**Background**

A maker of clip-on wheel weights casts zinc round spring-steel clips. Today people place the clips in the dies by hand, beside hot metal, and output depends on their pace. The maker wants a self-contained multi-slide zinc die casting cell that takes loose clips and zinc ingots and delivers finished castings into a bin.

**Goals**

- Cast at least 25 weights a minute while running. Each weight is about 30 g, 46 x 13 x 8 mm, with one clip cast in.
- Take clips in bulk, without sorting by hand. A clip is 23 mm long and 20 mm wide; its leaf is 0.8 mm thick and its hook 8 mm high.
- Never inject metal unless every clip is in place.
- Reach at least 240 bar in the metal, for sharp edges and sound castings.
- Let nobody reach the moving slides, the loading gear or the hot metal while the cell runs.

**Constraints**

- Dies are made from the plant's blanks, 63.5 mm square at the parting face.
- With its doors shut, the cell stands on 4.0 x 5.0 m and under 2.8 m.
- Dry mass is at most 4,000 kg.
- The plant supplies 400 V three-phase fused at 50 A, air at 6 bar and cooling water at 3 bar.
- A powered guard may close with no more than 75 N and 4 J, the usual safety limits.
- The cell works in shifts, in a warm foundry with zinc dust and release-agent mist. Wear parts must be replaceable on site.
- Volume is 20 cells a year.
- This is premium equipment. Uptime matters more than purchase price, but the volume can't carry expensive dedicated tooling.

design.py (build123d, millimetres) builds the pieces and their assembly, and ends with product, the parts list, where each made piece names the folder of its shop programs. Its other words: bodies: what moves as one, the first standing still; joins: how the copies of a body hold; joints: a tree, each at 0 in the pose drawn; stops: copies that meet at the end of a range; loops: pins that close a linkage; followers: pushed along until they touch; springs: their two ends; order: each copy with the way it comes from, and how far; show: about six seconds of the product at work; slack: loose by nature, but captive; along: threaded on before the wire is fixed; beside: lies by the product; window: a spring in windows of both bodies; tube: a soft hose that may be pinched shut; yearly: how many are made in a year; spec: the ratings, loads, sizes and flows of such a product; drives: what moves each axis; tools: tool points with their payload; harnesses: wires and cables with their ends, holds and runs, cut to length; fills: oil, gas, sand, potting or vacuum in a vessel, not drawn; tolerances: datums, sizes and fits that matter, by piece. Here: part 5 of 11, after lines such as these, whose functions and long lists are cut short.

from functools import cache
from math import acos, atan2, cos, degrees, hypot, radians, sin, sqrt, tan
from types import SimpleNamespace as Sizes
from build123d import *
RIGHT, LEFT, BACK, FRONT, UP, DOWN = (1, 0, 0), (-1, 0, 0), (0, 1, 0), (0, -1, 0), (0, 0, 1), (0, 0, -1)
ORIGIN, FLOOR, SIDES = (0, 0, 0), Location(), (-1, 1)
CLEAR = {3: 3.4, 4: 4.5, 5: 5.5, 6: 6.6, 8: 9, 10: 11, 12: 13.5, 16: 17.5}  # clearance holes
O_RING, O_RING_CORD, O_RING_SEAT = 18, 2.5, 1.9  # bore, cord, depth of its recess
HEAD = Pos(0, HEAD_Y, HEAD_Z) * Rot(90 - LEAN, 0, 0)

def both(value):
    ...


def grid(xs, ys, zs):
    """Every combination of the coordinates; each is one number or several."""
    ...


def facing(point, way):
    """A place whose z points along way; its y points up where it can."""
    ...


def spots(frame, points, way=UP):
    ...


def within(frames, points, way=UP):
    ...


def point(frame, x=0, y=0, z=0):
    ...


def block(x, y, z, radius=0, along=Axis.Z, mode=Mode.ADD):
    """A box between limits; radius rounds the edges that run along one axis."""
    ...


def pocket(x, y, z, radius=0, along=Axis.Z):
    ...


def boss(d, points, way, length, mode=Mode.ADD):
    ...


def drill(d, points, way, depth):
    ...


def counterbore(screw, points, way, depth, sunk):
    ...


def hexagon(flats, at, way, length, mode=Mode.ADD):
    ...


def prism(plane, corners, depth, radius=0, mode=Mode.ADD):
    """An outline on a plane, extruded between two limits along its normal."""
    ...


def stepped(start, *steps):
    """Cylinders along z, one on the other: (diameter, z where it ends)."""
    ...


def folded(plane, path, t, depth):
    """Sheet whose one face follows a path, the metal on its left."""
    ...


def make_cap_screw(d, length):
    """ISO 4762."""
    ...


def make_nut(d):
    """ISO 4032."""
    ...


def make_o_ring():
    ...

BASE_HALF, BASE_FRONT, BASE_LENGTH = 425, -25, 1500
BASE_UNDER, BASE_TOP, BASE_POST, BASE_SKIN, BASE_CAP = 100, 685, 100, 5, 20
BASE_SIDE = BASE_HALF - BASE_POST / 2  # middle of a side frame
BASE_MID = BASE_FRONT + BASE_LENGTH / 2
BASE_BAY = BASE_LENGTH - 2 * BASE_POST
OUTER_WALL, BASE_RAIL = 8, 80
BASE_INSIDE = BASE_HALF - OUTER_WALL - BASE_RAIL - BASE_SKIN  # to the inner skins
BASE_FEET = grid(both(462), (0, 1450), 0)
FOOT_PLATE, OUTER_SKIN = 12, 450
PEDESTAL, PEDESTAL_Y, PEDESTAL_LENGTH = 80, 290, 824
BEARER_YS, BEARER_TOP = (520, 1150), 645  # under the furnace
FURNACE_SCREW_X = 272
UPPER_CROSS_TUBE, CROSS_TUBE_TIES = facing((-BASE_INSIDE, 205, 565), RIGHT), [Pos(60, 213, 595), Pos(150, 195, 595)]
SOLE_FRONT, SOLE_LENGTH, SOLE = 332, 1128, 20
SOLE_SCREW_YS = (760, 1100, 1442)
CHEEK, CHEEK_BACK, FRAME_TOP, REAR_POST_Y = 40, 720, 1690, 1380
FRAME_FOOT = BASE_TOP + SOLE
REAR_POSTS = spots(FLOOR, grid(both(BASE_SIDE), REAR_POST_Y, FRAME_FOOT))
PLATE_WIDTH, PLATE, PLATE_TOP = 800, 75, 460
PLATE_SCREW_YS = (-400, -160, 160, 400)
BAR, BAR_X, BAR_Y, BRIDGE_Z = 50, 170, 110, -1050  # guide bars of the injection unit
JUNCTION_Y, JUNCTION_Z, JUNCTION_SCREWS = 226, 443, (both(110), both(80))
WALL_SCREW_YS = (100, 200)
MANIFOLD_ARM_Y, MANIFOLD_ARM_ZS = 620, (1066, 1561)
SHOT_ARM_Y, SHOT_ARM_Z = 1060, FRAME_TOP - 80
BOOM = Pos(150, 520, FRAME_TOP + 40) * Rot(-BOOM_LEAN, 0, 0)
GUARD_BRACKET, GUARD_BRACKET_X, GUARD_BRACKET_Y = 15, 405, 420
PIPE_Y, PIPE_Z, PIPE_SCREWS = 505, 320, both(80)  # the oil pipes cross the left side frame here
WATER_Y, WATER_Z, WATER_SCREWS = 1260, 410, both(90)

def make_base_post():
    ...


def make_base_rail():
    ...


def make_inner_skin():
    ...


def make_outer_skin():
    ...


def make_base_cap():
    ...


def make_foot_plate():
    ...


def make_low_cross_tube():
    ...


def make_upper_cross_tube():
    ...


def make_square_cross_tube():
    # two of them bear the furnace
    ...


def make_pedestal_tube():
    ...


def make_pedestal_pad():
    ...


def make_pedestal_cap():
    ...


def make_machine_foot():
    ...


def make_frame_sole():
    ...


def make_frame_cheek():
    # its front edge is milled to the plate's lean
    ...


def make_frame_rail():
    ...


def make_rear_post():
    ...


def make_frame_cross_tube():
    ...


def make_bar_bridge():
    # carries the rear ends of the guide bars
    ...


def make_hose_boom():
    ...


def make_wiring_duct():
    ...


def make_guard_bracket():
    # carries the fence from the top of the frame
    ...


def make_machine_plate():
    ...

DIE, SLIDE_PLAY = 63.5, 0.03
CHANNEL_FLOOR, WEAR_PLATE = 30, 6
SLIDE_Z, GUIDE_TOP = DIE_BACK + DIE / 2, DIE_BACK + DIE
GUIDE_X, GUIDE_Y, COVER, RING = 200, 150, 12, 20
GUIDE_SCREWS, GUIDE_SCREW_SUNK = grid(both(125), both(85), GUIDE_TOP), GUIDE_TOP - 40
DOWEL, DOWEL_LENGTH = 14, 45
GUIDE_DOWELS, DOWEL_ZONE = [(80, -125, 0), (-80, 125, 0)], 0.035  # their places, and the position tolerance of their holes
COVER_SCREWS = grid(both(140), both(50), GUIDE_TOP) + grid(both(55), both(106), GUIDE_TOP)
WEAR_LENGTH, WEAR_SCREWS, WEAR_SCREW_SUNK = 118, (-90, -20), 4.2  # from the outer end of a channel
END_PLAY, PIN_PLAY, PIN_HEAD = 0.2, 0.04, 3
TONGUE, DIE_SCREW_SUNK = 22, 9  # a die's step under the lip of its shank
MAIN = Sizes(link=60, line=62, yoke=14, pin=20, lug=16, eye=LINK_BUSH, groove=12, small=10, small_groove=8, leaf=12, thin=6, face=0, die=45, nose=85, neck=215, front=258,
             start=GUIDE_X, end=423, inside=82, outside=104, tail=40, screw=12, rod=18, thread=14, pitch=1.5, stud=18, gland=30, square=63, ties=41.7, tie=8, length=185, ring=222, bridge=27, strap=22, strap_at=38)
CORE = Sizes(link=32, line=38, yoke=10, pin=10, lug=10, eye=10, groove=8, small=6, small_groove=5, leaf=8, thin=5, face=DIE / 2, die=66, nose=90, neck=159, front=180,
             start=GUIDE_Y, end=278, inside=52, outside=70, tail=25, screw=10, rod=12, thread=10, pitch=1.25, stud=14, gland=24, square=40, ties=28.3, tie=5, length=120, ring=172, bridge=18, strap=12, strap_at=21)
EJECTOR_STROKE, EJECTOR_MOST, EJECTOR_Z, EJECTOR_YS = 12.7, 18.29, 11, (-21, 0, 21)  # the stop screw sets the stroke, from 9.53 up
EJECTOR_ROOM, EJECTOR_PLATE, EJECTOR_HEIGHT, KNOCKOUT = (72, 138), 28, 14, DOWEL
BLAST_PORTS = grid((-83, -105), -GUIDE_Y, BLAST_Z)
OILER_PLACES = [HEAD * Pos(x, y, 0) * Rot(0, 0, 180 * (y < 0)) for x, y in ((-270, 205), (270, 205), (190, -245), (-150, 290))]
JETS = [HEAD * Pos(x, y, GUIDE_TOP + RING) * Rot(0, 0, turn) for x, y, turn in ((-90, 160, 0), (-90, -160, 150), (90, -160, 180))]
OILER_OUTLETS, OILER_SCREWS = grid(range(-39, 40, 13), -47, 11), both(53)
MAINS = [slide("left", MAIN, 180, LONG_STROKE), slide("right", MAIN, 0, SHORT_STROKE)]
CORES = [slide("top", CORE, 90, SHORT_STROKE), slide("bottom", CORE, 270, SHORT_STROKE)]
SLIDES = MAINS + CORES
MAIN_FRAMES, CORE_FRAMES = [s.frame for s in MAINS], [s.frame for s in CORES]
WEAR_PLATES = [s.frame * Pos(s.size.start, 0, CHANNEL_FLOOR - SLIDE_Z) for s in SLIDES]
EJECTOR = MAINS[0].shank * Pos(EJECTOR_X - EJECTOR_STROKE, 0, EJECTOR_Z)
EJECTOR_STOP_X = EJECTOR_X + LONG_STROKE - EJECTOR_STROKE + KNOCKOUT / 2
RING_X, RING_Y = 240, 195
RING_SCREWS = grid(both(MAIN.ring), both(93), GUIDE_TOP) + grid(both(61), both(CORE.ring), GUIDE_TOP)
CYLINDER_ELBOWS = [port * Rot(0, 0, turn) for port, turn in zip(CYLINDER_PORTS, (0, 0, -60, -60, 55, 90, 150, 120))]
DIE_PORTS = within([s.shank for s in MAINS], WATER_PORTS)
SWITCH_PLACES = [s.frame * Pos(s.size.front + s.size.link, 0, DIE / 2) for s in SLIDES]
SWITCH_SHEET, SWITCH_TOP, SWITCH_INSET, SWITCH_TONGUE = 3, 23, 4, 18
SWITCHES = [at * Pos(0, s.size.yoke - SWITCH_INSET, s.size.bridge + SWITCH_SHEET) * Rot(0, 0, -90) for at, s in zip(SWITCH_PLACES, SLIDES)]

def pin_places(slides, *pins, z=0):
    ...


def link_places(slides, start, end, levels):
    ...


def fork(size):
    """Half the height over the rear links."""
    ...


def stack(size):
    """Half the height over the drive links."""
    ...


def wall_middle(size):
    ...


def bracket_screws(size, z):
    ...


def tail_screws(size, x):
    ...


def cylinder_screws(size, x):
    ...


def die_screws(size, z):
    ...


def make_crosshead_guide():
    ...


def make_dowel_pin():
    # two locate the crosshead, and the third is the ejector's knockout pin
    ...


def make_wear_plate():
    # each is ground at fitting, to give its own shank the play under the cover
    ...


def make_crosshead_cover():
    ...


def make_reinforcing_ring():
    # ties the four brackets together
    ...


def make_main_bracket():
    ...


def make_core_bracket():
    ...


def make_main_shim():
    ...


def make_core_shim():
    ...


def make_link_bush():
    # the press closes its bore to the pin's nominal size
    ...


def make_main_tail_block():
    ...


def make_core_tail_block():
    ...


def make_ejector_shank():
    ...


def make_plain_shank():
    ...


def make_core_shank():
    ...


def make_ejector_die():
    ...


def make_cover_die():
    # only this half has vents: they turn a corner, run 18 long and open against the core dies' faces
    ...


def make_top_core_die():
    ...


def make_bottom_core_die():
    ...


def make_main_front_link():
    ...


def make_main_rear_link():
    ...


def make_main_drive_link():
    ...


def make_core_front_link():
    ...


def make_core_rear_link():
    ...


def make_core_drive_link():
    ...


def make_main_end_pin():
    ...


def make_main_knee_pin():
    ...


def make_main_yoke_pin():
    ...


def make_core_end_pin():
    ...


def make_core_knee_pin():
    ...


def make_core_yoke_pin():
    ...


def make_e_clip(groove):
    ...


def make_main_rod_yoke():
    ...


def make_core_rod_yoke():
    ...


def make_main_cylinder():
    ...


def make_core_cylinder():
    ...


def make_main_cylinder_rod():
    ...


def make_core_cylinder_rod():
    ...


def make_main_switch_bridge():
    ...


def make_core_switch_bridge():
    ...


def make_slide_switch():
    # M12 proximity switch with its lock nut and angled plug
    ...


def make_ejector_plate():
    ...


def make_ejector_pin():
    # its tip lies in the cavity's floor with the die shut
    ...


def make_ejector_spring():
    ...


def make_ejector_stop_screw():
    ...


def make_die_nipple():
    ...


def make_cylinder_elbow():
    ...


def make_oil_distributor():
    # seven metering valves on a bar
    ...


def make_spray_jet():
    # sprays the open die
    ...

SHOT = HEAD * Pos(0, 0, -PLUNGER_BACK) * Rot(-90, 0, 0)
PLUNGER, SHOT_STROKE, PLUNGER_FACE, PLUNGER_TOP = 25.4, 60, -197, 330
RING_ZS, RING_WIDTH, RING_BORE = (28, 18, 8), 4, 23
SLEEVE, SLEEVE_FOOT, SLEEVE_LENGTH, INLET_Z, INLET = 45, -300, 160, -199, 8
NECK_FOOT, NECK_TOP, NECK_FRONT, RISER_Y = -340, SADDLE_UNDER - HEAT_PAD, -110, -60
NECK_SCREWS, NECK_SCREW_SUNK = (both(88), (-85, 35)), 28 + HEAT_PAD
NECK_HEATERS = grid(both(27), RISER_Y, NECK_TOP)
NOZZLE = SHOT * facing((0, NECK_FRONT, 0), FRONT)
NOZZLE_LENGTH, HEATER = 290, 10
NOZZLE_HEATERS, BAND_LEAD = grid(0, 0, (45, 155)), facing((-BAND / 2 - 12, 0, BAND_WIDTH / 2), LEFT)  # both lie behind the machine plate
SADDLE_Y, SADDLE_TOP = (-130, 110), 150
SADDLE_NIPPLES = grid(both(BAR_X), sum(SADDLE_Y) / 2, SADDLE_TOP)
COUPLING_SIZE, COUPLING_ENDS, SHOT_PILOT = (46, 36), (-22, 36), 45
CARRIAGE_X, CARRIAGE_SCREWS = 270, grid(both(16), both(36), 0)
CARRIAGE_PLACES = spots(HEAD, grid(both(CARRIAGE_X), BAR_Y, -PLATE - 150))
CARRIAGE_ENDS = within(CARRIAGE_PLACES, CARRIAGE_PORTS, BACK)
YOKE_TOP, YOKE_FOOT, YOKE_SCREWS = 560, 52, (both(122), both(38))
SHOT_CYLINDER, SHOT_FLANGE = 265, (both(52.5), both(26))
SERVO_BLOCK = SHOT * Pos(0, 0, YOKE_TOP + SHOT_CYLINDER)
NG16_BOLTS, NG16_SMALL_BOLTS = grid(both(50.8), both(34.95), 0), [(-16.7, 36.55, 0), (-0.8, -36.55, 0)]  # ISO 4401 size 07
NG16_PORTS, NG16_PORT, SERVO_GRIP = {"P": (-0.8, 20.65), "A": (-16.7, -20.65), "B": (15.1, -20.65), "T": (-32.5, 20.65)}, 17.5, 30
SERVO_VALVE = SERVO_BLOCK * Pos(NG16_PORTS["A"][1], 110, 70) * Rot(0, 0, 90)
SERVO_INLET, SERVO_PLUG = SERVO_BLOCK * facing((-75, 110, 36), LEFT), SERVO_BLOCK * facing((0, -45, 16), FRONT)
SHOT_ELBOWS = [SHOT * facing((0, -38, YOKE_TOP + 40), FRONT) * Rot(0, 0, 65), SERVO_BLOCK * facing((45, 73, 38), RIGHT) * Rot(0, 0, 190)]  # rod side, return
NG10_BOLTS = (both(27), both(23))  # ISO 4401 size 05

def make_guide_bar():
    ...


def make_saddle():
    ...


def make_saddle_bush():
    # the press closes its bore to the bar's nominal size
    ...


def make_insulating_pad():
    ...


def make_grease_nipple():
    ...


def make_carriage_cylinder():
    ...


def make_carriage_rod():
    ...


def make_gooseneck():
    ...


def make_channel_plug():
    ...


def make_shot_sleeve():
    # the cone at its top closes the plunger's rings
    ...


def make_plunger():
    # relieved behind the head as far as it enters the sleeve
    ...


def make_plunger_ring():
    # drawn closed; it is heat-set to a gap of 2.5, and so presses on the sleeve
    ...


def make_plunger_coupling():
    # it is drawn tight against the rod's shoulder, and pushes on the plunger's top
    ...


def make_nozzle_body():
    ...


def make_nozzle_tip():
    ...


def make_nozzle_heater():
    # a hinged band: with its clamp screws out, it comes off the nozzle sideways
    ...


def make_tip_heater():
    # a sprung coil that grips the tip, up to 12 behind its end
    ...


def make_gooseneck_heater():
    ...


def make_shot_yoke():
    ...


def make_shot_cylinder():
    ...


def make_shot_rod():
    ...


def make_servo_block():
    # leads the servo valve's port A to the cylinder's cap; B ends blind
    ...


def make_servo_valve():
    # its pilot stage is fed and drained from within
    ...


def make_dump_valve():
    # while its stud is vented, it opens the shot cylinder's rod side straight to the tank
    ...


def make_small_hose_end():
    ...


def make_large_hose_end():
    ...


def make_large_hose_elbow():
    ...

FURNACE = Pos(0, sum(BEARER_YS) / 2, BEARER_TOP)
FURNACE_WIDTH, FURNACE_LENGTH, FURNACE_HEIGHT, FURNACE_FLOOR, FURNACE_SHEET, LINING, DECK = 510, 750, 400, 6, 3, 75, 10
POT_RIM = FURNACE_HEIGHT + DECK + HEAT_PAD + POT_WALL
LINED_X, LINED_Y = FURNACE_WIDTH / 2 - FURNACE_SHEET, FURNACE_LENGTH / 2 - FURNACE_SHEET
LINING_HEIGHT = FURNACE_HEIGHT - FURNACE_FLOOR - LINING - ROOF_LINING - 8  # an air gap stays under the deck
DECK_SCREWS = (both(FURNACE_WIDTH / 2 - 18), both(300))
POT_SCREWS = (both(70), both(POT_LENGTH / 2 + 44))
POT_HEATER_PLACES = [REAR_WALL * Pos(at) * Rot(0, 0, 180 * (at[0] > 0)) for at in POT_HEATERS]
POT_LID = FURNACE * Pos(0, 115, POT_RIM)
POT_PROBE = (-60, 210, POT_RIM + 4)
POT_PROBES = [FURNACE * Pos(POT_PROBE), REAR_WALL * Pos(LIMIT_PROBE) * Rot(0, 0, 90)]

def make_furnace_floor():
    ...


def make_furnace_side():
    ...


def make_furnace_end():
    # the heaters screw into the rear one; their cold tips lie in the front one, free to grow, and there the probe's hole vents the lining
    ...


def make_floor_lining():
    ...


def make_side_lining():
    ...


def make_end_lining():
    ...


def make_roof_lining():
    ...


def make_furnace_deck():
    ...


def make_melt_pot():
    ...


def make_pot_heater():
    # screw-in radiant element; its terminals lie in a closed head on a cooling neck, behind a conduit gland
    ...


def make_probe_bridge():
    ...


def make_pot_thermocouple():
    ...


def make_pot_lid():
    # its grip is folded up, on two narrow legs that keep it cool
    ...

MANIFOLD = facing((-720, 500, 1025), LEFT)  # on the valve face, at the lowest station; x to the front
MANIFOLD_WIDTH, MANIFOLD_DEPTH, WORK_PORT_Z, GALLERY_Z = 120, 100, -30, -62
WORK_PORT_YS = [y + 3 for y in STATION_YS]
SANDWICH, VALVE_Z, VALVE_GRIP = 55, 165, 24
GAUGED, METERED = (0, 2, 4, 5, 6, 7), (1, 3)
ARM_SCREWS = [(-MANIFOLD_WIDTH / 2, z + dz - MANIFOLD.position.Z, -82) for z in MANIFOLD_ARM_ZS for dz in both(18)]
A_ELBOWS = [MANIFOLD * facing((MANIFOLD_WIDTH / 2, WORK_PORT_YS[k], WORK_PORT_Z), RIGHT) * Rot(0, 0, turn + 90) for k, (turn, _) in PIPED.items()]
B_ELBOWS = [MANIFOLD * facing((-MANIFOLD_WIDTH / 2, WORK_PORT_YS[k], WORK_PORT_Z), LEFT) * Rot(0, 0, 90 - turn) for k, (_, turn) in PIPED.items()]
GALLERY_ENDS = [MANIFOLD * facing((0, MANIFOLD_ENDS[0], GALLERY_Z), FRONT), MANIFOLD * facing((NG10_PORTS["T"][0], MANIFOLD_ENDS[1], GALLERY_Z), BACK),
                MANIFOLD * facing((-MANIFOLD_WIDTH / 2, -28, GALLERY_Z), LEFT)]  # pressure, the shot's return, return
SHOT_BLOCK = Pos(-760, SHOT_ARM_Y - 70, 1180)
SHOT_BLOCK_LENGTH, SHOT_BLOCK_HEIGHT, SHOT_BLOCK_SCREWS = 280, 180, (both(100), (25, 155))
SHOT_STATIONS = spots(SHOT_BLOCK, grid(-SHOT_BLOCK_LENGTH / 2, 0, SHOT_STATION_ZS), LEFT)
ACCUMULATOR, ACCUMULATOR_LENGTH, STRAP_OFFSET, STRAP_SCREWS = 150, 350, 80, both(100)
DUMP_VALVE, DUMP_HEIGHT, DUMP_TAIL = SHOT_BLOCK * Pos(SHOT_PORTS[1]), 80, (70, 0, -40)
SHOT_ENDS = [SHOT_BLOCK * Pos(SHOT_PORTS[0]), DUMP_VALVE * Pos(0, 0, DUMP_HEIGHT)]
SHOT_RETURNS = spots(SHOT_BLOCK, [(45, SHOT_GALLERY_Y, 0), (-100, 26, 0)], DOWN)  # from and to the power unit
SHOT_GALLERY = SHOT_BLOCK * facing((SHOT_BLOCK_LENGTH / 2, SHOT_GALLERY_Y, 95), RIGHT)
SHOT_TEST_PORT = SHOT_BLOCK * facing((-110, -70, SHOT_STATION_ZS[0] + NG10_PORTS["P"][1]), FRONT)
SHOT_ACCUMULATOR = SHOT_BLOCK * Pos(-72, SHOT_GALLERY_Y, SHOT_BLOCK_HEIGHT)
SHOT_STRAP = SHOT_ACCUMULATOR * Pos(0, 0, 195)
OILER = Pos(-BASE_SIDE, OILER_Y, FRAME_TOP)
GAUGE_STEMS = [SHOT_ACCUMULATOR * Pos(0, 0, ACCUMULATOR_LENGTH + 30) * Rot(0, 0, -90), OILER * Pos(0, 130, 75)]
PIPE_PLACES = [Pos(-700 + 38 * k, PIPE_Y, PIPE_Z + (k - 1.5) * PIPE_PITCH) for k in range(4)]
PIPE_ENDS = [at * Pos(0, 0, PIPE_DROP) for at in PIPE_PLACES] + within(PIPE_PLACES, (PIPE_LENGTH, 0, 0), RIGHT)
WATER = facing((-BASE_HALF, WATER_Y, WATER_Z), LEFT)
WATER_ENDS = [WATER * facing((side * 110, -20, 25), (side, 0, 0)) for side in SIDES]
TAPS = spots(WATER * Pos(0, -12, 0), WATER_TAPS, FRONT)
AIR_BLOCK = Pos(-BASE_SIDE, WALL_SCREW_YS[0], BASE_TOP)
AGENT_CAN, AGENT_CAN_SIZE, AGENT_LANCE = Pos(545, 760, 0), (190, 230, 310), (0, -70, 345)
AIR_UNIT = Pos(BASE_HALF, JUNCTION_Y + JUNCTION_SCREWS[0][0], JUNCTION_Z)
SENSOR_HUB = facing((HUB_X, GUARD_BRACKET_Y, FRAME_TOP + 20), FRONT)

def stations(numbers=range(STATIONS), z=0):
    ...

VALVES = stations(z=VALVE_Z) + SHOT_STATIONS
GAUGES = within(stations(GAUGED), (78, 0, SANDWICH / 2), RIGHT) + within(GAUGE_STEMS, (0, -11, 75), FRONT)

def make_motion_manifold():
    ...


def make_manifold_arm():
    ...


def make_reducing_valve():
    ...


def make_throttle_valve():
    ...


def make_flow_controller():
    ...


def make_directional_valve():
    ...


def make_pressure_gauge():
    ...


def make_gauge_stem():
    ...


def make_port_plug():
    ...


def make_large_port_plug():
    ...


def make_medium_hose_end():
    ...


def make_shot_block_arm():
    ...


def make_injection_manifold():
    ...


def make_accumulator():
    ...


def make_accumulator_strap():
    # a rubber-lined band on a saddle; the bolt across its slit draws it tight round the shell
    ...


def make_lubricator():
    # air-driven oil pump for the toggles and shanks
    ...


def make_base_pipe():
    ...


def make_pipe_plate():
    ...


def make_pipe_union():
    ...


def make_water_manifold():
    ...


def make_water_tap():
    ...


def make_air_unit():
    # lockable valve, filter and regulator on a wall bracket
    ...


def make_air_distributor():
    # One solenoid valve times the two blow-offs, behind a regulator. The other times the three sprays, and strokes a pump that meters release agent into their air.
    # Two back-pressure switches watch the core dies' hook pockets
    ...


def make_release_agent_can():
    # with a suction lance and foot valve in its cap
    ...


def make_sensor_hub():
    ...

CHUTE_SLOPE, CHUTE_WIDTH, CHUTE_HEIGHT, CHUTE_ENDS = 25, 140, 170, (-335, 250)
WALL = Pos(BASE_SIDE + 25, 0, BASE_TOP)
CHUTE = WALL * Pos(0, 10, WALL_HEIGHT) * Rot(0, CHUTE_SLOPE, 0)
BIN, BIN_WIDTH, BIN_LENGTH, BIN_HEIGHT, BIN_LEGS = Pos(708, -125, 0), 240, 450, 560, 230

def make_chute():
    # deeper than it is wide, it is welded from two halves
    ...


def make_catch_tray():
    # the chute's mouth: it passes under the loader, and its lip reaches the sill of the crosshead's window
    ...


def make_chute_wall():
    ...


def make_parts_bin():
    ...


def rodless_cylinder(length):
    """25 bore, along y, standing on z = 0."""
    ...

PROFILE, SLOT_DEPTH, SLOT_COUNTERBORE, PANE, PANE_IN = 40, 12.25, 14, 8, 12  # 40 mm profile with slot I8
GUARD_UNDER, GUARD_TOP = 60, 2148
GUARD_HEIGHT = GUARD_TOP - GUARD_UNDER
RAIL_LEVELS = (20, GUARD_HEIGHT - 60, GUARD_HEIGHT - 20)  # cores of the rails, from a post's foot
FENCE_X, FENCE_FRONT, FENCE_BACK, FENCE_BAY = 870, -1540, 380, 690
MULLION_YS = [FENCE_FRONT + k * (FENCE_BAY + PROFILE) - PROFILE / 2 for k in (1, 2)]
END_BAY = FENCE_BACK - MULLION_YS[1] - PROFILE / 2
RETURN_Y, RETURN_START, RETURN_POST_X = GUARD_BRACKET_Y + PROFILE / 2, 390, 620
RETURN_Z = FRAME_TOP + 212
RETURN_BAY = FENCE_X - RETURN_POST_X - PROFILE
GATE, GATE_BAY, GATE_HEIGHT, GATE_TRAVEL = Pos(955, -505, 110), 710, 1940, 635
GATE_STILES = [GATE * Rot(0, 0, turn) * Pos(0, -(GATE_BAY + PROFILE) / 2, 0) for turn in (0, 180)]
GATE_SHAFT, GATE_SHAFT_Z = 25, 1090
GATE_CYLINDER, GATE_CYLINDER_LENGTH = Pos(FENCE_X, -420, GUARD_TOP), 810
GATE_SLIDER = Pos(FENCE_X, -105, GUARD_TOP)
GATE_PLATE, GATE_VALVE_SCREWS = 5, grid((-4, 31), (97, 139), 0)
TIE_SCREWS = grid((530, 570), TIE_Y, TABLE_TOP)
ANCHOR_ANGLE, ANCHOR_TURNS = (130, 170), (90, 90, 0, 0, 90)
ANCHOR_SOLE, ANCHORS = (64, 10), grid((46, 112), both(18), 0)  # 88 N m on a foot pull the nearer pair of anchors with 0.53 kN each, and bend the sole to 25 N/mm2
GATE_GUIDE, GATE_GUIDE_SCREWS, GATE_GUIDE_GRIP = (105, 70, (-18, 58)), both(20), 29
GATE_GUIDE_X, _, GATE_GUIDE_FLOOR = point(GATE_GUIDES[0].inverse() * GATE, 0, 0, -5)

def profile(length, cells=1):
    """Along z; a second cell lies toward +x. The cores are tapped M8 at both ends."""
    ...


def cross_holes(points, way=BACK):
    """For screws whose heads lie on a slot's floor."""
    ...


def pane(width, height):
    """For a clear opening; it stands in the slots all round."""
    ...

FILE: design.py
@cache
def make_fence_mullion():
    with BuildPart() as piece:
        profile(GUARD_HEIGHT - 2 * PROFILE)
        cross_holes((-PROFILE / 2, 0, GATE_SHAFT_Z - 30 - GUARD_UNDER - PROFILE), RIGHT)
        cross_holes((0, PROFILE / 2, RAIL_LEVELS[1] - PROFILE), FRONT)
    return piece.part


@cache
def make_fence_lintel():
    with BuildPart() as piece:
        profile(FENCE_BAY)
    return piece.part


@cache
def make_front_pane():
    with BuildPart() as piece:
        pane(FENCE_BAY, GUARD_HEIGHT - 3 * PROFILE)
    return piece.part


@cache
def make_rear_pane():
    with BuildPart() as piece:
        pane(END_BAY, GUARD_HEIGHT - 2 * PROFILE)
        pocket((-END_BAY, -END_BAY / 2), (RAIL_LEVELS[1] - PROFILE - 10, GUARD_HEIGHT), PANE, 8)  # clears the lintel's screw
    return piece.part


@cache
def make_return_top_rail():
    with BuildPart() as piece:
        profile(FENCE_X - PROFILE / 2 - RETURN_START)
        cross_holes((0, PROFILE / 2, RETURN_POST_X - RETURN_START), FRONT)
    return piece.part


@cache
def make_return_bottom_rail():
    with BuildPart() as piece:
        profile(RETURN_BAY)
    return piece.part


@cache
def make_return_post():
    with BuildPart() as piece:
        profile(RETURN_Z - PROFILE / 2 - GUARD_UNDER)
        cross_holes((-PROFILE / 2, 0, 60), RIGHT)
    return piece.part


@cache
def make_return_pane():
    with BuildPart() as piece:
        pane(RETURN_BAY, RETURN_Z - GUARD_UNDER - 100)
    return piece.part


@cache
def make_gate_stile():
    with BuildPart() as piece:
        profile(GATE_HEIGHT)
        cross_holes(grid(0, -PROFILE / 2, (20, GATE_HEIGHT - 45)))
        cross_holes((PROFILE / 2, 0, GATE_SHAFT_Z - 30 - GATE.position.Z), LEFT)
    return piece.part


@cache
def make_gate_rail():
    with BuildPart() as piece:
        profile(GATE_BAY)
    return piece.part


@cache
def make_gate_pane():
    with BuildPart() as piece:
        pane(GATE_BAY, GATE_HEIGHT - 105)
    return piece.part


@cache
def make_gate_shaft():
    with BuildPart() as piece:
        stepped(0, (GATE_SHAFT - 0.05, MULLION_YS[0] + PROFILE / 2 - FENCE_FRONT))
        drill(8, ORIGIN, UP, 28)
    return piece.part


@cache
def make_shaft_block():
    # the shaft lies 20 from the face that it is screwed on by
    with BuildPart() as piece:
        block((-20, 20), 38, (-45, 22), 3, Axis.Y)
        drill(GATE_SHAFT, (0, -19, 0), BACK, 38)
        drill(8, (-20, 0, -30), RIGHT, 30)
    return piece.part


@cache
def make_gate_shoe():
    with BuildPart() as piece:
        block((-18, 25), 38, (-45, 22), 3, Axis.Y)
        drill(GATE_SHAFT + 0.2, (0, -19, 0), BACK, 38)
        drill(8, (25, 0, -30), LEFT, 30)
    return piece.part


@cache
def make_gate_guide():
    # a flared fork round the gate's bottom rail
    with BuildPart() as piece:
        reach, length, (low, high) = GATE_GUIDE
        block((0, reach), length, (low, high))
        half = [(PROFILE / 2 + 6, -length / 2), (PROFILE / 2 + 1, -length / 4), (PROFILE / 2 + 1, length / 4), (PROFILE / 2 + 6, length / 2)]
        prism(Plane.XY, [(GATE_GUIDE_X + side * u, side * v) for side in (1, -1) for u, v in half], (GATE_GUIDE_FLOOR, high), mode=Mode.SUBTRACT)
        counterbore(6, grid(reach, GATE_GUIDE_SCREWS, 0), LEFT, reach, reach - GATE_GUIDE_GRIP)
    return piece.part


@cache
def make_gate_cylinder():
    with BuildPart() as piece:
        rodless_cylinder(GATE_CYLINDER_LENGTH)
        counterbore(6, grid(0, both(GATE_CYLINDER_LENGTH / 2 - 15), 40), DOWN, 40, 10)
    return piece.part


@cache
def make_gate_hanger():
    with BuildPart() as piece:
        drop = GATE.position.Z + GATE_HEIGHT - GUARD_TOP
        folded(Plane.XZ, [(-20, 52), (50, 52), (50, drop), (105, drop)], 4, 90)
        drill(CLEAR[5], grid(0, both(15), 52), UP, 4)
        drill(CLEAR[8], point(GATE_SLIDER.inverse() * GATE_STILES[1], 0, 0, GATE_HEIGHT), UP, 4)
    return piece.part


@cache
def make_slot_nut():
    # its face lies under the slot's lips
    with BuildPart() as piece:
        prism(Plane.YZ, [(-7, -4.5), (-7, -7), (-4, -11), (4, -11), (7, -7), (7, -4.5)], 20)
        drill(6, ORIGIN, DOWN, 11)
    return piece.part


@cache
def make_gate_valve_plate():
    with BuildPart() as piece:
        block(108, (-18, 192), (0, GATE_PLATE), 4)
        drill(CLEAR[6], grid(both(35), 0, 0), UP, GATE_PLATE)
        drill(CLEAR[4], GATE_VALVE_SCREWS, UP, GATE_PLATE)
    return piece.part


@cache
def make_gate_valve():
    with BuildPart() as piece:
        block((-14, 75), (75, 200), (-32, 0), 3)
        boss(12, grid((30, 58), 200, -16), BACK, 18)
        block((75, 105), (80, 110), (-28, -4), 3)
        boss(26, (20, 165, -32), DOWN, 28)  # the regulator's locking knob
        drill(4, GATE_VALVE_SCREWS, DOWN, 10)
    return piece.part


@cache
def make_gate_actuator():
    # a wedge screw spreads its foot in a slot of 8; with the guard shut its magnet faces the switch, and holds to it
    with BuildPart() as piece:
        block((-43, 13), 88, (0, 23), 3)
        block(8.2, 40, (-7, 0))
    return piece.part


@cache
def make_gate_switch():
    with BuildPart() as piece:
        block(26, 88, (0, 14), 3)
        drill(CLEAR[6], grid(0, both(30), 0), UP, 14)
    return piece.part


@cache
def make_guard_tie():
    # steadies the fence on the feeder table
    with BuildPart() as piece:
        block((510 - FENCE_X + PROFILE / 2, 0), 25, (0, 25))
        drill(CLEAR[8], [(x - FENCE_X + PROFILE / 2, 0, 0) for x, _, _ in TIE_SCREWS], UP, 25)
        drill(8, (0, 0, 12.5), LEFT, 28)
    return piece.part


@cache
def make_tie_mount():
    # self-adhesive, with a bridge for a cable tie
    with BuildPart() as piece:
        block(28, 28, (0, 1.5), 2)
        block(16, 8, (0, 6))
        pocket(8, 8, (1.5, 4))
    return piece.part


@cache
def make_guard_foot():
    # its ribbed angle is anchored to the floor, square to the panel, and clamped in the post's slot I8 by two hammer bolts; it takes the 220 N m of a man's push, from either side, off the stud
    with BuildPart() as piece:
        face = PROFILE / 2
        stepped(0, (40, 12), (20, 30), (8, GUARD_UNDER + 14))
        hexagon(13, (0, 0, GUARD_UNDER), DOWN, 7)
        width, sole = ANCHOR_SOLE
        block((0, ANCHOR_ANGLE[0]), width, (0, sole), 5)
        block((face, face + 8), 30, (0, ANCHOR_ANGLE[1]))
        prism(Plane.XZ, [(face + 8, sole), (ANCHOR_ANGLE[0], sole), (face + 8, ANCHOR_ANGLE[1])], 6)
        drill(CLEAR[10], ANCHORS, UP, sole)
        for z in (GUARD_UNDER + 12, ANCHOR_ANGLE[1] - 12):
            block((face - 4.5, face), 8, (z - 10, z + 10))
            block((face - 7, face - 4.5), 14, (z - 10, z + 10))
    return piece.part


if __name__ == "__main__":
    assembly = Compound(children=[
        # Base
        *[Pos(x, y, BASE_UNDER - FOOT_PLATE / 2) * Rot(180 * (y > 0), 180 * (x < 0), 0) * make_foot_plate() for x, y, _ in BASE_FEET],  # Foot plate
        *[at * make_base_post() for at in spots(FLOOR, grid(both(BASE_SIDE), [BASE_MID + y for y in both((BASE_BAY + BASE_POST) / 2)], BASE_UNDER))],  # Base post
        *[at * make_base_rail() for at in spots(FLOOR, grid(both(BASE_HALF - OUTER_WALL - BASE_RAIL / 2), BASE_FRONT + BASE_POST, (BASE_UNDER + 60, BASE_TOP - BASE_CAP - 60)), BACK)],  # Base rail
        *[at * make_inner_skin() for at in spots(FLOOR, grid(both(BASE_INSIDE + BASE_SKIN / 2), BASE_MID, BASE_UNDER), RIGHT)],  # Inner skin
        *[at * make_low_cross_tube() for at in spots(FLOOR, grid(-BASE_INSIDE, (325, 1300), 182), RIGHT)],  # Low cross tube
        *[at * make_square_cross_tube() for at in spots(FLOOR, [(-BASE_INSIDE, 270, 405)] + grid(-BASE_INSIDE, BEARER_YS, BEARER_TOP - 50), RIGHT)],  # Square cross tube
        UPPER_CROSS_TUBE * make_upper_cross_tube(),  # Upper cross tube
        *[at * make_outer_skin() for at in spots(FLOOR, grid(both(BASE_HALF - OUTER_WALL / 2), BASE_MID, BASE_TOP - BASE_CAP), RIGHT)],  # Outer skin
        *[at * make_base_cap() for at in spots(FLOOR, grid(both(BASE_SIDE), BASE_FRONT, BASE_TOP))],  # Base cap
        facing((-PEDESTAL_LENGTH / 2, PEDESTAL_Y, BASE_TOP + PEDESTAL / 2), RIGHT) * make_pedestal_tube(),  # Pedestal tube
        *[at * make_pedestal_pad() for at in spots(FLOOR, grid(both(265), PEDESTAL_Y - PEDESTAL / 2, BASE_TOP + PEDESTAL / 2), FRONT)],  # Pedestal pad
        *[facing((s * PEDESTAL_LENGTH / 2, PEDESTAL_Y, BASE_TOP + PEDESTAL / 2), (s, 0, 0)) * make_pedestal_cap() for s in SIDES],  # Pedestal cap
        *[at * make_machine_foot() for at in spots(FLOOR, BASE_FEET)],  # Machine foot
        *[at * make_nut(16) for at in spots(Pos(0, 0, BASE_UNDER), BASE_FEET)],  # Nut M16
        # Furnace
        FURNACE * make_furnace_floor(),  # Furnace floor
        *[FURNACE * Rot(0, 0, turn) * Pos(FURNACE_WIDTH / 2, 0, 0) * make_furnace_side() for turn in (0, 180)],  # Furnace side
        FURNACE * Pos(0, 0, FURNACE_FLOOR) * make_floor_lining(),  # Floor lining
        *[FURNACE * facing((s * LINED_X, 0, FURNACE_FLOOR + LINING), (-s, 0, 0)) * make_side_lining() for s in SIDES],  # Side lining
        *[FURNACE * facing((0, s * LINED_Y, FURNACE_FLOOR + LINING), (0, -s, 0)) * make_end_lining() for s in SIDES],  # End lining
        FURNACE * Pos(0, 0, FURNACE_FLOOR + LINING + LINING_HEIGHT) * make_roof_lining(),  # Roof lining
        *[FURNACE * facing((0, s * LINED_Y, 0), (0, s, 0)) * make_furnace_end() for s in SIDES],  # Furnace end
        FURNACE * Pos(0, 0, FURNACE_HEIGHT) * make_furnace_deck(),  # Furnace deck
        *[at * make_cap_screw(6, 16) for at in spots(FURNACE, grid(*DECK_SCREWS, FURNACE_HEIGHT + DECK))],  # Screw M6x16
        *[at * make_insulating_pad() for at in spots(FURNACE, grid(*POT_SCREWS, FURNACE_HEIGHT + DECK))],  # Insulating pad
        FURNACE * Pos(0, 0, POT_RIM) * make_melt_pot(),  # Melt pot
        *[at * make_cap_screw(10, 35) for at in spots(FURNACE, grid(*POT_SCREWS, POT_RIM))],  # Screw M10x35
        *[at * make_pot_heater() for at in POT_HEATER_PLACES],  # Pot heater
        FURNACE * Pos(0, POT_PROBE[1], POT_RIM) * make_probe_bridge(),  # Probe bridge
        *[at * make_cap_screw(6, 16) for at in spots(FURNACE, grid(both(118), POT_PROBE[1], POT_RIM + 4))],  # Screw M6x16
        *[at * make_pot_thermocouple() for at in POT_PROBES],  # Pot thermocouple
        POT_LID * make_pot_lid(),  # Pot lid
        *[at * make_cap_screw(10, 25) for at in spots(FLOOR, grid(both(FURNACE_SCREW_X), BEARER_YS, BEARER_TOP + FURNACE_FLOOR))],  # Screw M10x25
        # Upper frame
        *[at * make_frame_sole() for at in spots(FLOOR, grid(both(BASE_SIDE), SOLE_FRONT, BASE_TOP))],  # Frame sole
        *[at * make_frame_cheek() for at in spots(FLOOR, grid(both(BASE_SIDE), CHEEK_BACK, FRAME_FOOT))],  # Frame cheek
        *[at * make_rear_post() for at in REAR_POSTS],  # Rear post
        *[at * make_frame_rail() for at in spots(FLOOR, grid(both(BASE_SIDE), CHEEK_BACK, SHOT_ARM_Z), BACK)],  # Frame rail
        facing((-GUARD_BRACKET_X - 60, GUARD_BRACKET_Y + 80, FRAME_TOP + 20), RIGHT) * make_frame_cross_tube(),  # Frame cross tube
        HEAD * Pos(0, BAR_Y, BRIDGE_Z) * make_bar_bridge(),  # Bar bridge
        BOOM * Pos(0, 0, -30) * make_hose_boom(),  # Hose boom
        *[facing((s * GUARD_BRACKET_X, GUARD_BRACKET_Y - GUARD_BRACKET / 2, FRAME_TOP + 6), (0, -s, 0)) * make_guard_bracket() for s in SIDES],  # Guard bracket
        *[at * make_cap_screw(12, 35) for at in spots(FLOOR, grid(both(BASE_SIDE), SOLE_SCREW_YS, FRAME_FOOT))],  # Screw M12x35
        BOOM * Pos(0, -25, 70) * make_wiring_duct(),  # Wiring duct
        *[at * make_cap_screw(5, 12) for at in spots(BOOM, grid(0, -27, (120, 420)), FRONT)],  # Screw M5x12
        HEAD * make_machine_plate(),  # Machine plate
        *[at * make_cap_screw(16, 80) for at in spots(HEAD, grid(both(BASE_SIDE), PLATE_SCREW_YS, -20))],  # Screw M16x80
        # Injection unit
        *[at * make_carriage_cylinder() for at in CARRIAGE_PLACES],  # Carriage cylinder
        *[at * make_carriage_rod() for at in spots(SHOT, grid(both(CARRIAGE_X), SADDLE_Y[0], BAR_Y), FRONT)],  # Carriage rod
        *[at * make_cap_screw(8, 25) for at in within(CARRIAGE_PLACES, [(x, y, 138) for x, y, _ in CARRIAGE_SCREWS], DOWN)],  # Screw M8x25
        *[at * make_small_hose_end() for at in CARRIAGE_ENDS],  # Small hose end
        SHOT * make_gooseneck(),  # Gooseneck
        *[at * make_insulating_pad() for at in spots(SHOT, grid(*NECK_SCREWS, NECK_TOP))],  # Insulating pad
        *[at * make_channel_plug() for at in [SHOT * facing((0, -95, SLEEVE_FOOT - 11), FRONT), SHOT * facing((0, RISER_Y, NECK_FOOT), DOWN)]],  # Channel plug
        SHOT * Pos(0, 0, SLEEVE_FOOT) * make_shot_sleeve(),  # Shot sleeve
        *[at * make_gooseneck_heater() for at in spots(SHOT, NECK_HEATERS)],  # Gooseneck heater
        SHOT * make_saddle(),  # Saddle
        *[at * make_saddle_bush() for at in spots(SHOT, grid(both(BAR_X), SADDLE_Y[0], BAR_Y), BACK) + spots(SHOT, grid(both(BAR_X), SADDLE_Y[1], BAR_Y), FRONT)],  # Saddle bush
        *[at * make_grease_nipple() for at in spots(SHOT, SADDLE_NIPPLES)],  # Grease nipple
        *[at * make_cap_screw(16, 80) for at in spots(SHOT, grid(*NECK_SCREWS, SADDLE_TOP - NECK_SCREW_SUNK))],  # Screw M16x80
        *[at * make_guide_bar() for at in spots(HEAD, grid(both(BAR_X), BAR_Y, -PLATE), DOWN)],  # Guide bar
        *[at * make_nut(10) for at in spots(SHOT, grid(both(CARRIAGE_X), SADDLE_Y[0] + 40, BAR_Y), BACK)],  # Nut M10
        NOZZLE * make_nozzle_body(),  # Nozzle body
        *[at * make_nozzle_heater() for at in spots(NOZZLE, NOZZLE_HEATERS)],  # Nozzle heater
        NOZZLE * Pos(0, 0, NOZZLE_LENGTH) * make_nozzle_tip(),  # Nozzle tip
        NOZZLE * Pos(0, 0, NOZZLE_LENGTH) * make_tip_heater(),  # Tip heater
        SHOT * Pos(0, 0, PLUNGER_FACE) * make_plunger(),  # Plunger
        *[at * make_plunger_ring() for at in spots(SHOT * Pos(0, 0, PLUNGER_FACE), grid(0, 0, RING_ZS))],  # Plunger ring
        SHOT * Pos(0, 0, PLUNGER_TOP) * make_plunger_coupling(),  # Plunger coupling
        SHOT * make_shot_yoke(),  # Shot yoke
        *[at * make_cap_screw(16, 80) for at in spots(SHOT, grid(*YOKE_SCREWS, SADDLE_TOP + YOKE_FOOT))],  # Screw M16x80
        SHOT * Pos(0, 0, YOKE_TOP) * make_shot_cylinder(),  # Shot cylinder
        SHOT * Pos(0, 0, PLUNGER_TOP + COUPLING_ENDS[1]) * make_shot_rod(),  # Shot rod
        *[at * make_cap_screw(12, 35) for at in spots(SHOT, grid(*SHOT_FLANGE, YOKE_TOP + 16))],  # Screw M12x35
        SERVO_BLOCK * Pos(0, 0, O_RING_SEAT / 2) * make_o_ring(),  # O-ring
        SERVO_BLOCK * make_servo_block(),  # Servo block
        SERVO_PLUG * make_large_port_plug(),  # Large port plug
        *[at * make_cap_screw(10, 45) for at in spots(SERVO_BLOCK, grid(both(26), both(26), SERVO_GRIP))],  # Screw M10x45
        SERVO_VALVE * make_servo_valve(),  # Servo valve
        *[at * make_cap_screw(10, 45) for at in spots(SERVO_VALVE * Pos(0, 0, SERVO_GRIP), NG16_BOLTS)],  # Screw M10x45
        *[at * make_cap_screw(6, 40) for at in spots(SERVO_VALVE * Pos(0, 0, SERVO_GRIP), NG16_SMALL_BOLTS)],  # Screw M6x40
        SERVO_INLET * make_large_hose_end(),  # Large hose end
        *[at * make_large_hose_elbow() for at in SHOT_ELBOWS],  # Large hose elbow
        # Crosshead
        *[at * make_dowel_pin() for at in spots(HEAD * Pos(0, 0, -DOWEL_LENGTH / 2), GUIDE_DOWELS)],  # Dowel pin
        HEAD * make_crosshead_guide(),  # Crosshead guide
        *[at * make_cap_screw(12, 60) for at in spots(HEAD * Pos(0, 0, -GUIDE_SCREW_SUNK), GUIDE_SCREWS)],  # Screw M12x60
        *[at * make_wear_plate() for at in WEAR_PLATES],  # Wear plate
        *[at * make_cap_screw(4, 10) for at in within(WEAR_PLATES, grid(WEAR_SCREWS, 0, WEAR_PLATE - WEAR_SCREW_SUNK))],  # Screw M4x10
        *[at * make_main_bracket() for at in MAIN_FRAMES],  # Main bracket
        *[at * make_cap_screw(12, 35) for at in within(MAIN_FRAMES, bracket_screws(MAIN, CHANNEL_FLOOR - SLIDE_Z - 16))],  # Screw M12x35
        *[at * make_core_bracket() for at in CORE_FRAMES],  # Core bracket
        *[at * make_cap_screw(10, 35) for at in within(CORE_FRAMES, bracket_screws(CORE, CHANNEL_FLOOR - SLIDE_Z - 16))],  # Screw M10x35
        # Left and right slides
        *[at * make_main_tail_block() for at in MAIN_FRAMES],  # Main tail block
        *[at * make_main_shim() for at in MAIN_FRAMES],  # Main shim
        *[at * make_link_bush() for at in pin_places(MAINS, "rear", "knee", "front", z=-MAIN.leaf)],  # Link bush
        *[s.cylinder * make_main_cylinder() for s in MAINS],  # Main cylinder
        *[s.rod * facing((3 * MAIN.small, 0, 0), RIGHT) * make_main_cylinder_rod() for s in MAINS],  # Main cylinder rod
        *[at * make_cap_screw(8, 50) for at in within(MAIN_FRAMES, cylinder_screws(MAIN, MAIN.end + MAIN.tie), LEFT)],  # Screw M8x50
        *[s.rod * make_main_rod_yoke() for s in MAINS],  # Main rod yoke
        *[at * make_main_rear_link() for at in link_places(MAINS, "rear", "knee", [0])],  # Main rear link
        *[at * make_main_end_pin() for at in pin_places(MAINS, "rear")],  # Main end pin
        *[at * make_e_clip(12) for at in within(pin_places(MAINS, "rear"), (0, 0, -fork(MAIN)), DOWN)],  # E-clip 12
        *[at * make_main_front_link() for at in link_places(MAINS, "knee", "front", [0])],  # Main front link
        *[at * make_main_drive_link() for at in link_places(MAINS, "yoke", "knee", both(stack(MAIN) - (MAIN.thin + END_PLAY) / 2))],  # Main drive link
        *[at * make_main_knee_pin() for at in pin_places(MAINS, "knee")],  # Main knee pin
        *[at * make_e_clip(12) for at in within(pin_places(MAINS, "knee"), (0, 0, -stack(MAIN)), DOWN)],  # E-clip 12
        *[at * make_main_yoke_pin() for at in pin_places(MAINS, "yoke")],  # Main yoke pin
        *[at * make_e_clip(8) for at in within(pin_places(MAINS, "yoke"), (0, 0, -stack(MAIN)), DOWN)],  # E-clip 8
        MAINS[0].shank * make_ejector_shank(),  # Ejector shank
        MAINS[1].shank * make_plain_shank(),  # Plain shank
        *[at * make_main_end_pin() for at in pin_places(MAINS, "front")],  # Main end pin
        *[at * make_e_clip(12) for at in within(pin_places(MAINS, "front"), (0, 0, -fork(MAIN)), DOWN)],  # E-clip 12
        EJECTOR * make_ejector_plate(),  # Ejector plate
        EJECTOR * Pos(0, 0, 1 - EJECTOR_HEIGHT / 2) * make_dowel_pin(),  # Dowel pin
        *[at * make_ejector_spring() for at in spots(EJECTOR, grid(-EJECTOR_PLATE / 2, both(EJECTOR_YS[2]), 0), LEFT)],  # Ejector spring
        *[at * make_ejector_pin() for at in spots(EJECTOR, grid(-EJECTOR_PLATE / 2, EJECTOR_YS, 0), LEFT)],  # Ejector pin
        MAINS[0].shank * make_ejector_die(),  # Ejector die
        MAINS[1].shank * make_cover_die(),  # Cover die
        *[at * make_cap_screw(8, 40) for at in within([s.shank for s in MAINS], die_screws(MAIN, DIE / 2 - DIE_SCREW_SUNK))],  # Screw M8x40
        *[at * make_cap_screw(12, 60) for at in within(MAIN_FRAMES, tail_screws(MAIN, MAIN.end + MAIN.tail), RIGHT)],  # Screw M12x60
        # Top and bottom slides
        *[at * make_core_tail_block() for at in CORE_FRAMES],  # Core tail block
        *[at * make_core_shim() for at in CORE_FRAMES],  # Core shim
        *[s.cylinder * make_core_cylinder() for s in CORES],  # Core cylinder
        *[s.rod * facing((3 * CORE.small, 0, 0), RIGHT) * make_core_cylinder_rod() for s in CORES],  # Core cylinder rod
        *[at * make_cap_screw(5, 30) for at in within(CORE_FRAMES, cylinder_screws(CORE, CORE.end + CORE.tie), LEFT)],  # Screw M5x30
        *[s.rod * make_core_rod_yoke() for s in CORES],  # Core rod yoke
        *[at * make_core_rear_link() for at in link_places(CORES, "rear", "knee", [0])],  # Core rear link
        *[at * make_core_end_pin() for at in pin_places(CORES, "rear")],  # Core end pin
        *[at * make_e_clip(8) for at in within(pin_places(CORES, "rear"), (0, 0, -fork(CORE)), DOWN)],  # E-clip 8
        *[at * make_core_front_link() for at in link_places(CORES, "knee", "front", [0])],  # Core front link
        *[at * make_core_drive_link() for at in link_places(CORES, "yoke", "knee", both(stack(CORE) - (CORE.thin + END_PLAY) / 2))],  # Core drive link
        *[at * make_core_knee_pin() for at in pin_places(CORES, "knee")],  # Core knee pin

        *[at * make_e_clip(8) for at in within(pin_places(CORES, "knee"), (0, 0, -stack(CORE)), DOWN)],  # E-clip 8
        *[at * make_core_yoke_pin() for at in pin_places(CORES, "yoke")],  # Core yoke pin
        *[at * make_e_clip(5) for at in within(pin_places(CORES, "yoke"), (0, 0, -stack(CORE)), DOWN)],  # E-clip 5
        *[s.shank * make_core_shank() for s in CORES],  # Core shank
        *[at * make_core_end_pin() for at in pin_places(CORES, "front")],  # Core end pin
        *[at * make_e_clip(8) for at in within(pin_places(CORES, "front"), (0, 0, -fork(CORE)), DOWN)],  # E-clip 8
        CORES[0].shank * make_top_core_die(),  # Top core die
        CORES[1].shank * make_bottom_core_die(),  # Bottom core die
        *[at * make_cap_screw(8, 40) for at in within([s.shank for s in CORES], die_screws(CORE, DIE / 2 - DIE_SCREW_SUNK))],  # Screw M8x40
        *[at * make_cap_screw(10, 45) for at in within(CORE_FRAMES, tail_screws(CORE, CORE.end + CORE.tail), RIGHT)],  # Screw M10x45
        # Cover, ring and fittings of the crosshead
        HEAD * Pos(0, 0, GUIDE_TOP) * make_crosshead_cover(),  # Crosshead cover
        *[at * make_cap_screw(8, 25) for at in spots(HEAD * Pos(0, 0, COVER), COVER_SCREWS)],  # Screw M8x25
        HEAD * Pos(0, 0, GUIDE_TOP) * make_reinforcing_ring(),  # Reinforcing ring
        *[at * make_cap_screw(10, 25) for at in spots(HEAD * Pos(0, 0, RING - 10), RING_SCREWS)],  # Screw M10x25
        HEAD * facing((-EJECTOR_STOP_X, 0, GUIDE_TOP + RING / 2), RIGHT) * make_ejector_stop_screw(),  # Ejector stop screw
        HEAD * facing((-RING_X, 0, GUIDE_TOP + RING / 2), LEFT) * make_nut(10),  # Nut M10
        *[at * make_main_switch_bridge() for at in SWITCH_PLACES[:2]],  # Main switch bridge
        *[at * make_core_switch_bridge() for at in SWITCH_PLACES[2:]],  # Core switch bridge
        *[at * Pos(s.size.strap_at, y, SWITCH_SHEET) * make_cap_screw(5, 12) for at, s in zip(SWITCH_PLACES, SLIDES) for y in both(wall_middle(s.size))],  # Screw M5x12
        *[at * make_slide_switch() for at in SWITCHES],  # Slide switch
        *[at * make_die_nipple() for at in DIE_PORTS + spots(HEAD, BLAST_PORTS, FRONT)],  # Die nipple
        *[at * make_cylinder_elbow() for at in CYLINDER_ELBOWS],  # Cylinder elbow
        *[at * make_oil_distributor() for at in OILER_PLACES],  # Oil distributor
        *[at * make_cap_screw(5, 30) for at in within(OILER_PLACES, grid(OILER_SCREWS, 0, 22))],  # Screw M5x30
        *[at * make_spray_jet() for at in JETS],  # Spray jet
        *[at * make_cap_screw(5, 30) for at in within(JETS, grid(both(16), 0, 22))],  # Screw M5x30
        # Motion manifold
        *[at * make_manifold_arm() for at in spots(FLOOR, grid(-BASE_SIDE - CHEEK / 2, MANIFOLD_ARM_Y - 60, MANIFOLD_ARM_ZS))],  # Manifold arm
        *[at * make_cap_screw(10, 35) for at in spots(FLOOR, grid(-BASE_SIDE - CHEEK / 2 - 10, (MANIFOLD_ARM_Y, MANIFOLD_ARM_Y + 50), MANIFOLD_ARM_ZS), LEFT)],  # Screw M10x35
        MANIFOLD * make_motion_manifold(),  # Motion manifold
        *[at * make_cap_screw(10, 25) for at in spots(MANIFOLD * Pos(-10, 0, 0), ARM_SCREWS, LEFT)],  # Screw M10x25
        *[MANIFOLD * facing((s * MANIFOLD_WIDTH / 2, WORK_PORT_YS[k], WORK_PORT_Z), (s, 0, 0)) * make_port_plug() for s in SIDES for k in METERED],  # Port plug
        SHOT_TEST_PORT * make_port_plug(),  # Port plug
        *[at * make_cylinder_elbow() for at in A_ELBOWS + B_ELBOWS],  # Cylinder elbow
        *[at * make_reducing_valve() for at in stations(GAUGED)],  # Reducing valve
        *[at * make_throttle_valve() for at in stations(GAUGED, SANDWICH)],  # Throttle valve
        *[at * make_flow_controller() for at in stations(METERED)],  # Flow controller
        # Injection manifold
        Pos(-BASE_SIDE - 40, SHOT_ARM_Y, SHOT_ARM_Z) * make_shot_block_arm(),  # Shot block arm
        *[at * make_cap_screw(10, 25) for at in spots(Pos(-BASE_SIDE - 50, SHOT_ARM_Y, SHOT_ARM_Z), grid(0, (50, 100), both(40)), LEFT)],  # Screw M10x25
        SHOT_BLOCK * make_injection_manifold(),  # Injection manifold
        SHOT_GALLERY * make_large_port_plug(),  # Large port plug
        *[at * make_cap_screw(10, 25) for at in spots(SHOT_BLOCK, grid(SHOT_BLOCK_SCREWS[0], 80, SHOT_BLOCK_SCREWS[1]), BACK)],  # Screw M10x25
        DUMP_VALVE * make_dump_valve(),  # Dump valve
        *[at * make_large_hose_end() for at in SHOT_ENDS],  # Large hose end
        *[at * make_directional_valve() for at in VALVES],  # Directional valve
        *[at * make_cap_screw(6, 200) for at in within(stations(z=VALVE_Z), grid(*NG10_BOLTS, VALVE_GRIP))],  # Stack bolt
        *[at * make_cap_screw(6, 40) for at in within(SHOT_STATIONS, grid(*NG10_BOLTS, VALVE_GRIP))],  # Screw M6x40
        SHOT_ACCUMULATOR * make_accumulator(),  # Accumulator
        SHOT_STRAP * make_accumulator_strap(),  # Accumulator strap
        *[at * make_cap_screw(8, 16) for at in spots(SHOT_STRAP, grid(STRAP_SCREWS, STRAP_OFFSET - 3, 0), FRONT)],  # Screw M8x16
        *[at * make_medium_hose_end() for at in GALLERY_ENDS + SHOT_RETURNS],  # Medium hose end
        OILER * make_lubricator(),  # Lubricator
        *[at * make_cap_screw(6, 16) for at in spots(OILER, grid(0, both(35), 5))],  # Screw M6x16
        *[at * make_gauge_stem() for at in GAUGE_STEMS],  # Gauge stem
        *[at * make_pressure_gauge() for at in GAUGES],  # Pressure gauge
        # Pipes, water and air on the base
        facing((-BASE_HALF, PIPE_Y, PIPE_Z), LEFT) * make_pipe_plate(),  # Pipe plate
        *[at * make_base_pipe() for at in PIPE_PLACES[::-1]],  # Base pipe
        *[at * make_cap_screw(6, 16) for at in spots(Pos(-BASE_HALF - 5, PIPE_Y, PIPE_Z), grid(0, 0, PIPE_SCREWS), LEFT)],  # Screw M6x16
        *[at * make_pipe_union() for at in PIPE_ENDS],  # Pipe union
        WATER * Pos(0, -12, 0) * make_water_manifold(),  # Water manifold
        *[at * make_cap_screw(6, 40) for at in spots(WATER, grid(WATER_SCREWS, 0, 30))],  # Screw M6x40
        *[at * make_water_tap() for at in TAPS],  # Water tap
        *[at * make_medium_hose_end() for at in WATER_ENDS],  # Medium hose end
        AIR_UNIT * make_air_unit(),  # Air unit
        *[at * make_cap_screw(8, 16) for at in spots(AIR_UNIT, grid(4, 0, JUNCTION_SCREWS[1]), RIGHT)],  # Screw M8x16
        AIR_BLOCK * make_air_distributor(),  # Air distributor
        AGENT_CAN * make_release_agent_can(),  # Release agent can
        *[at * make_cap_screw(8, 25) for at in spots(FLOOR, grid(-BASE_SIDE, WALL_SCREW_YS, BASE_TOP + 14))],  # Screw M8x25
        SENSOR_HUB * make_sensor_hub(),  # Sensor hub
        *[at * make_cap_screw(5, 30) for at in spots(SENSOR_HUB, grid(both(50), 0, 22))],  # Screw M5x30
        # Chute and bin
        WALL * make_chute_wall(),  # Chute wall
        *[CHUTE * Pos(sum(CHUTE_ENDS) / 2, 0, 0) * Rot(0, 0, turn) * make_chute() for turn in (0, 180)],  # Chute
        CHUTE * Pos(CHUTE_ENDS[0], 0, 0) * make_catch_tray(),  # Catch tray
        *[at * make_cap_screw(8, 16) for at in spots(WALL, grid(-25, WALL_SCREW_YS, 4))],  # Screw M8x16
        BIN * Pos(0, 0, BIN_LEGS) * make_parts_bin(),  # Parts bin
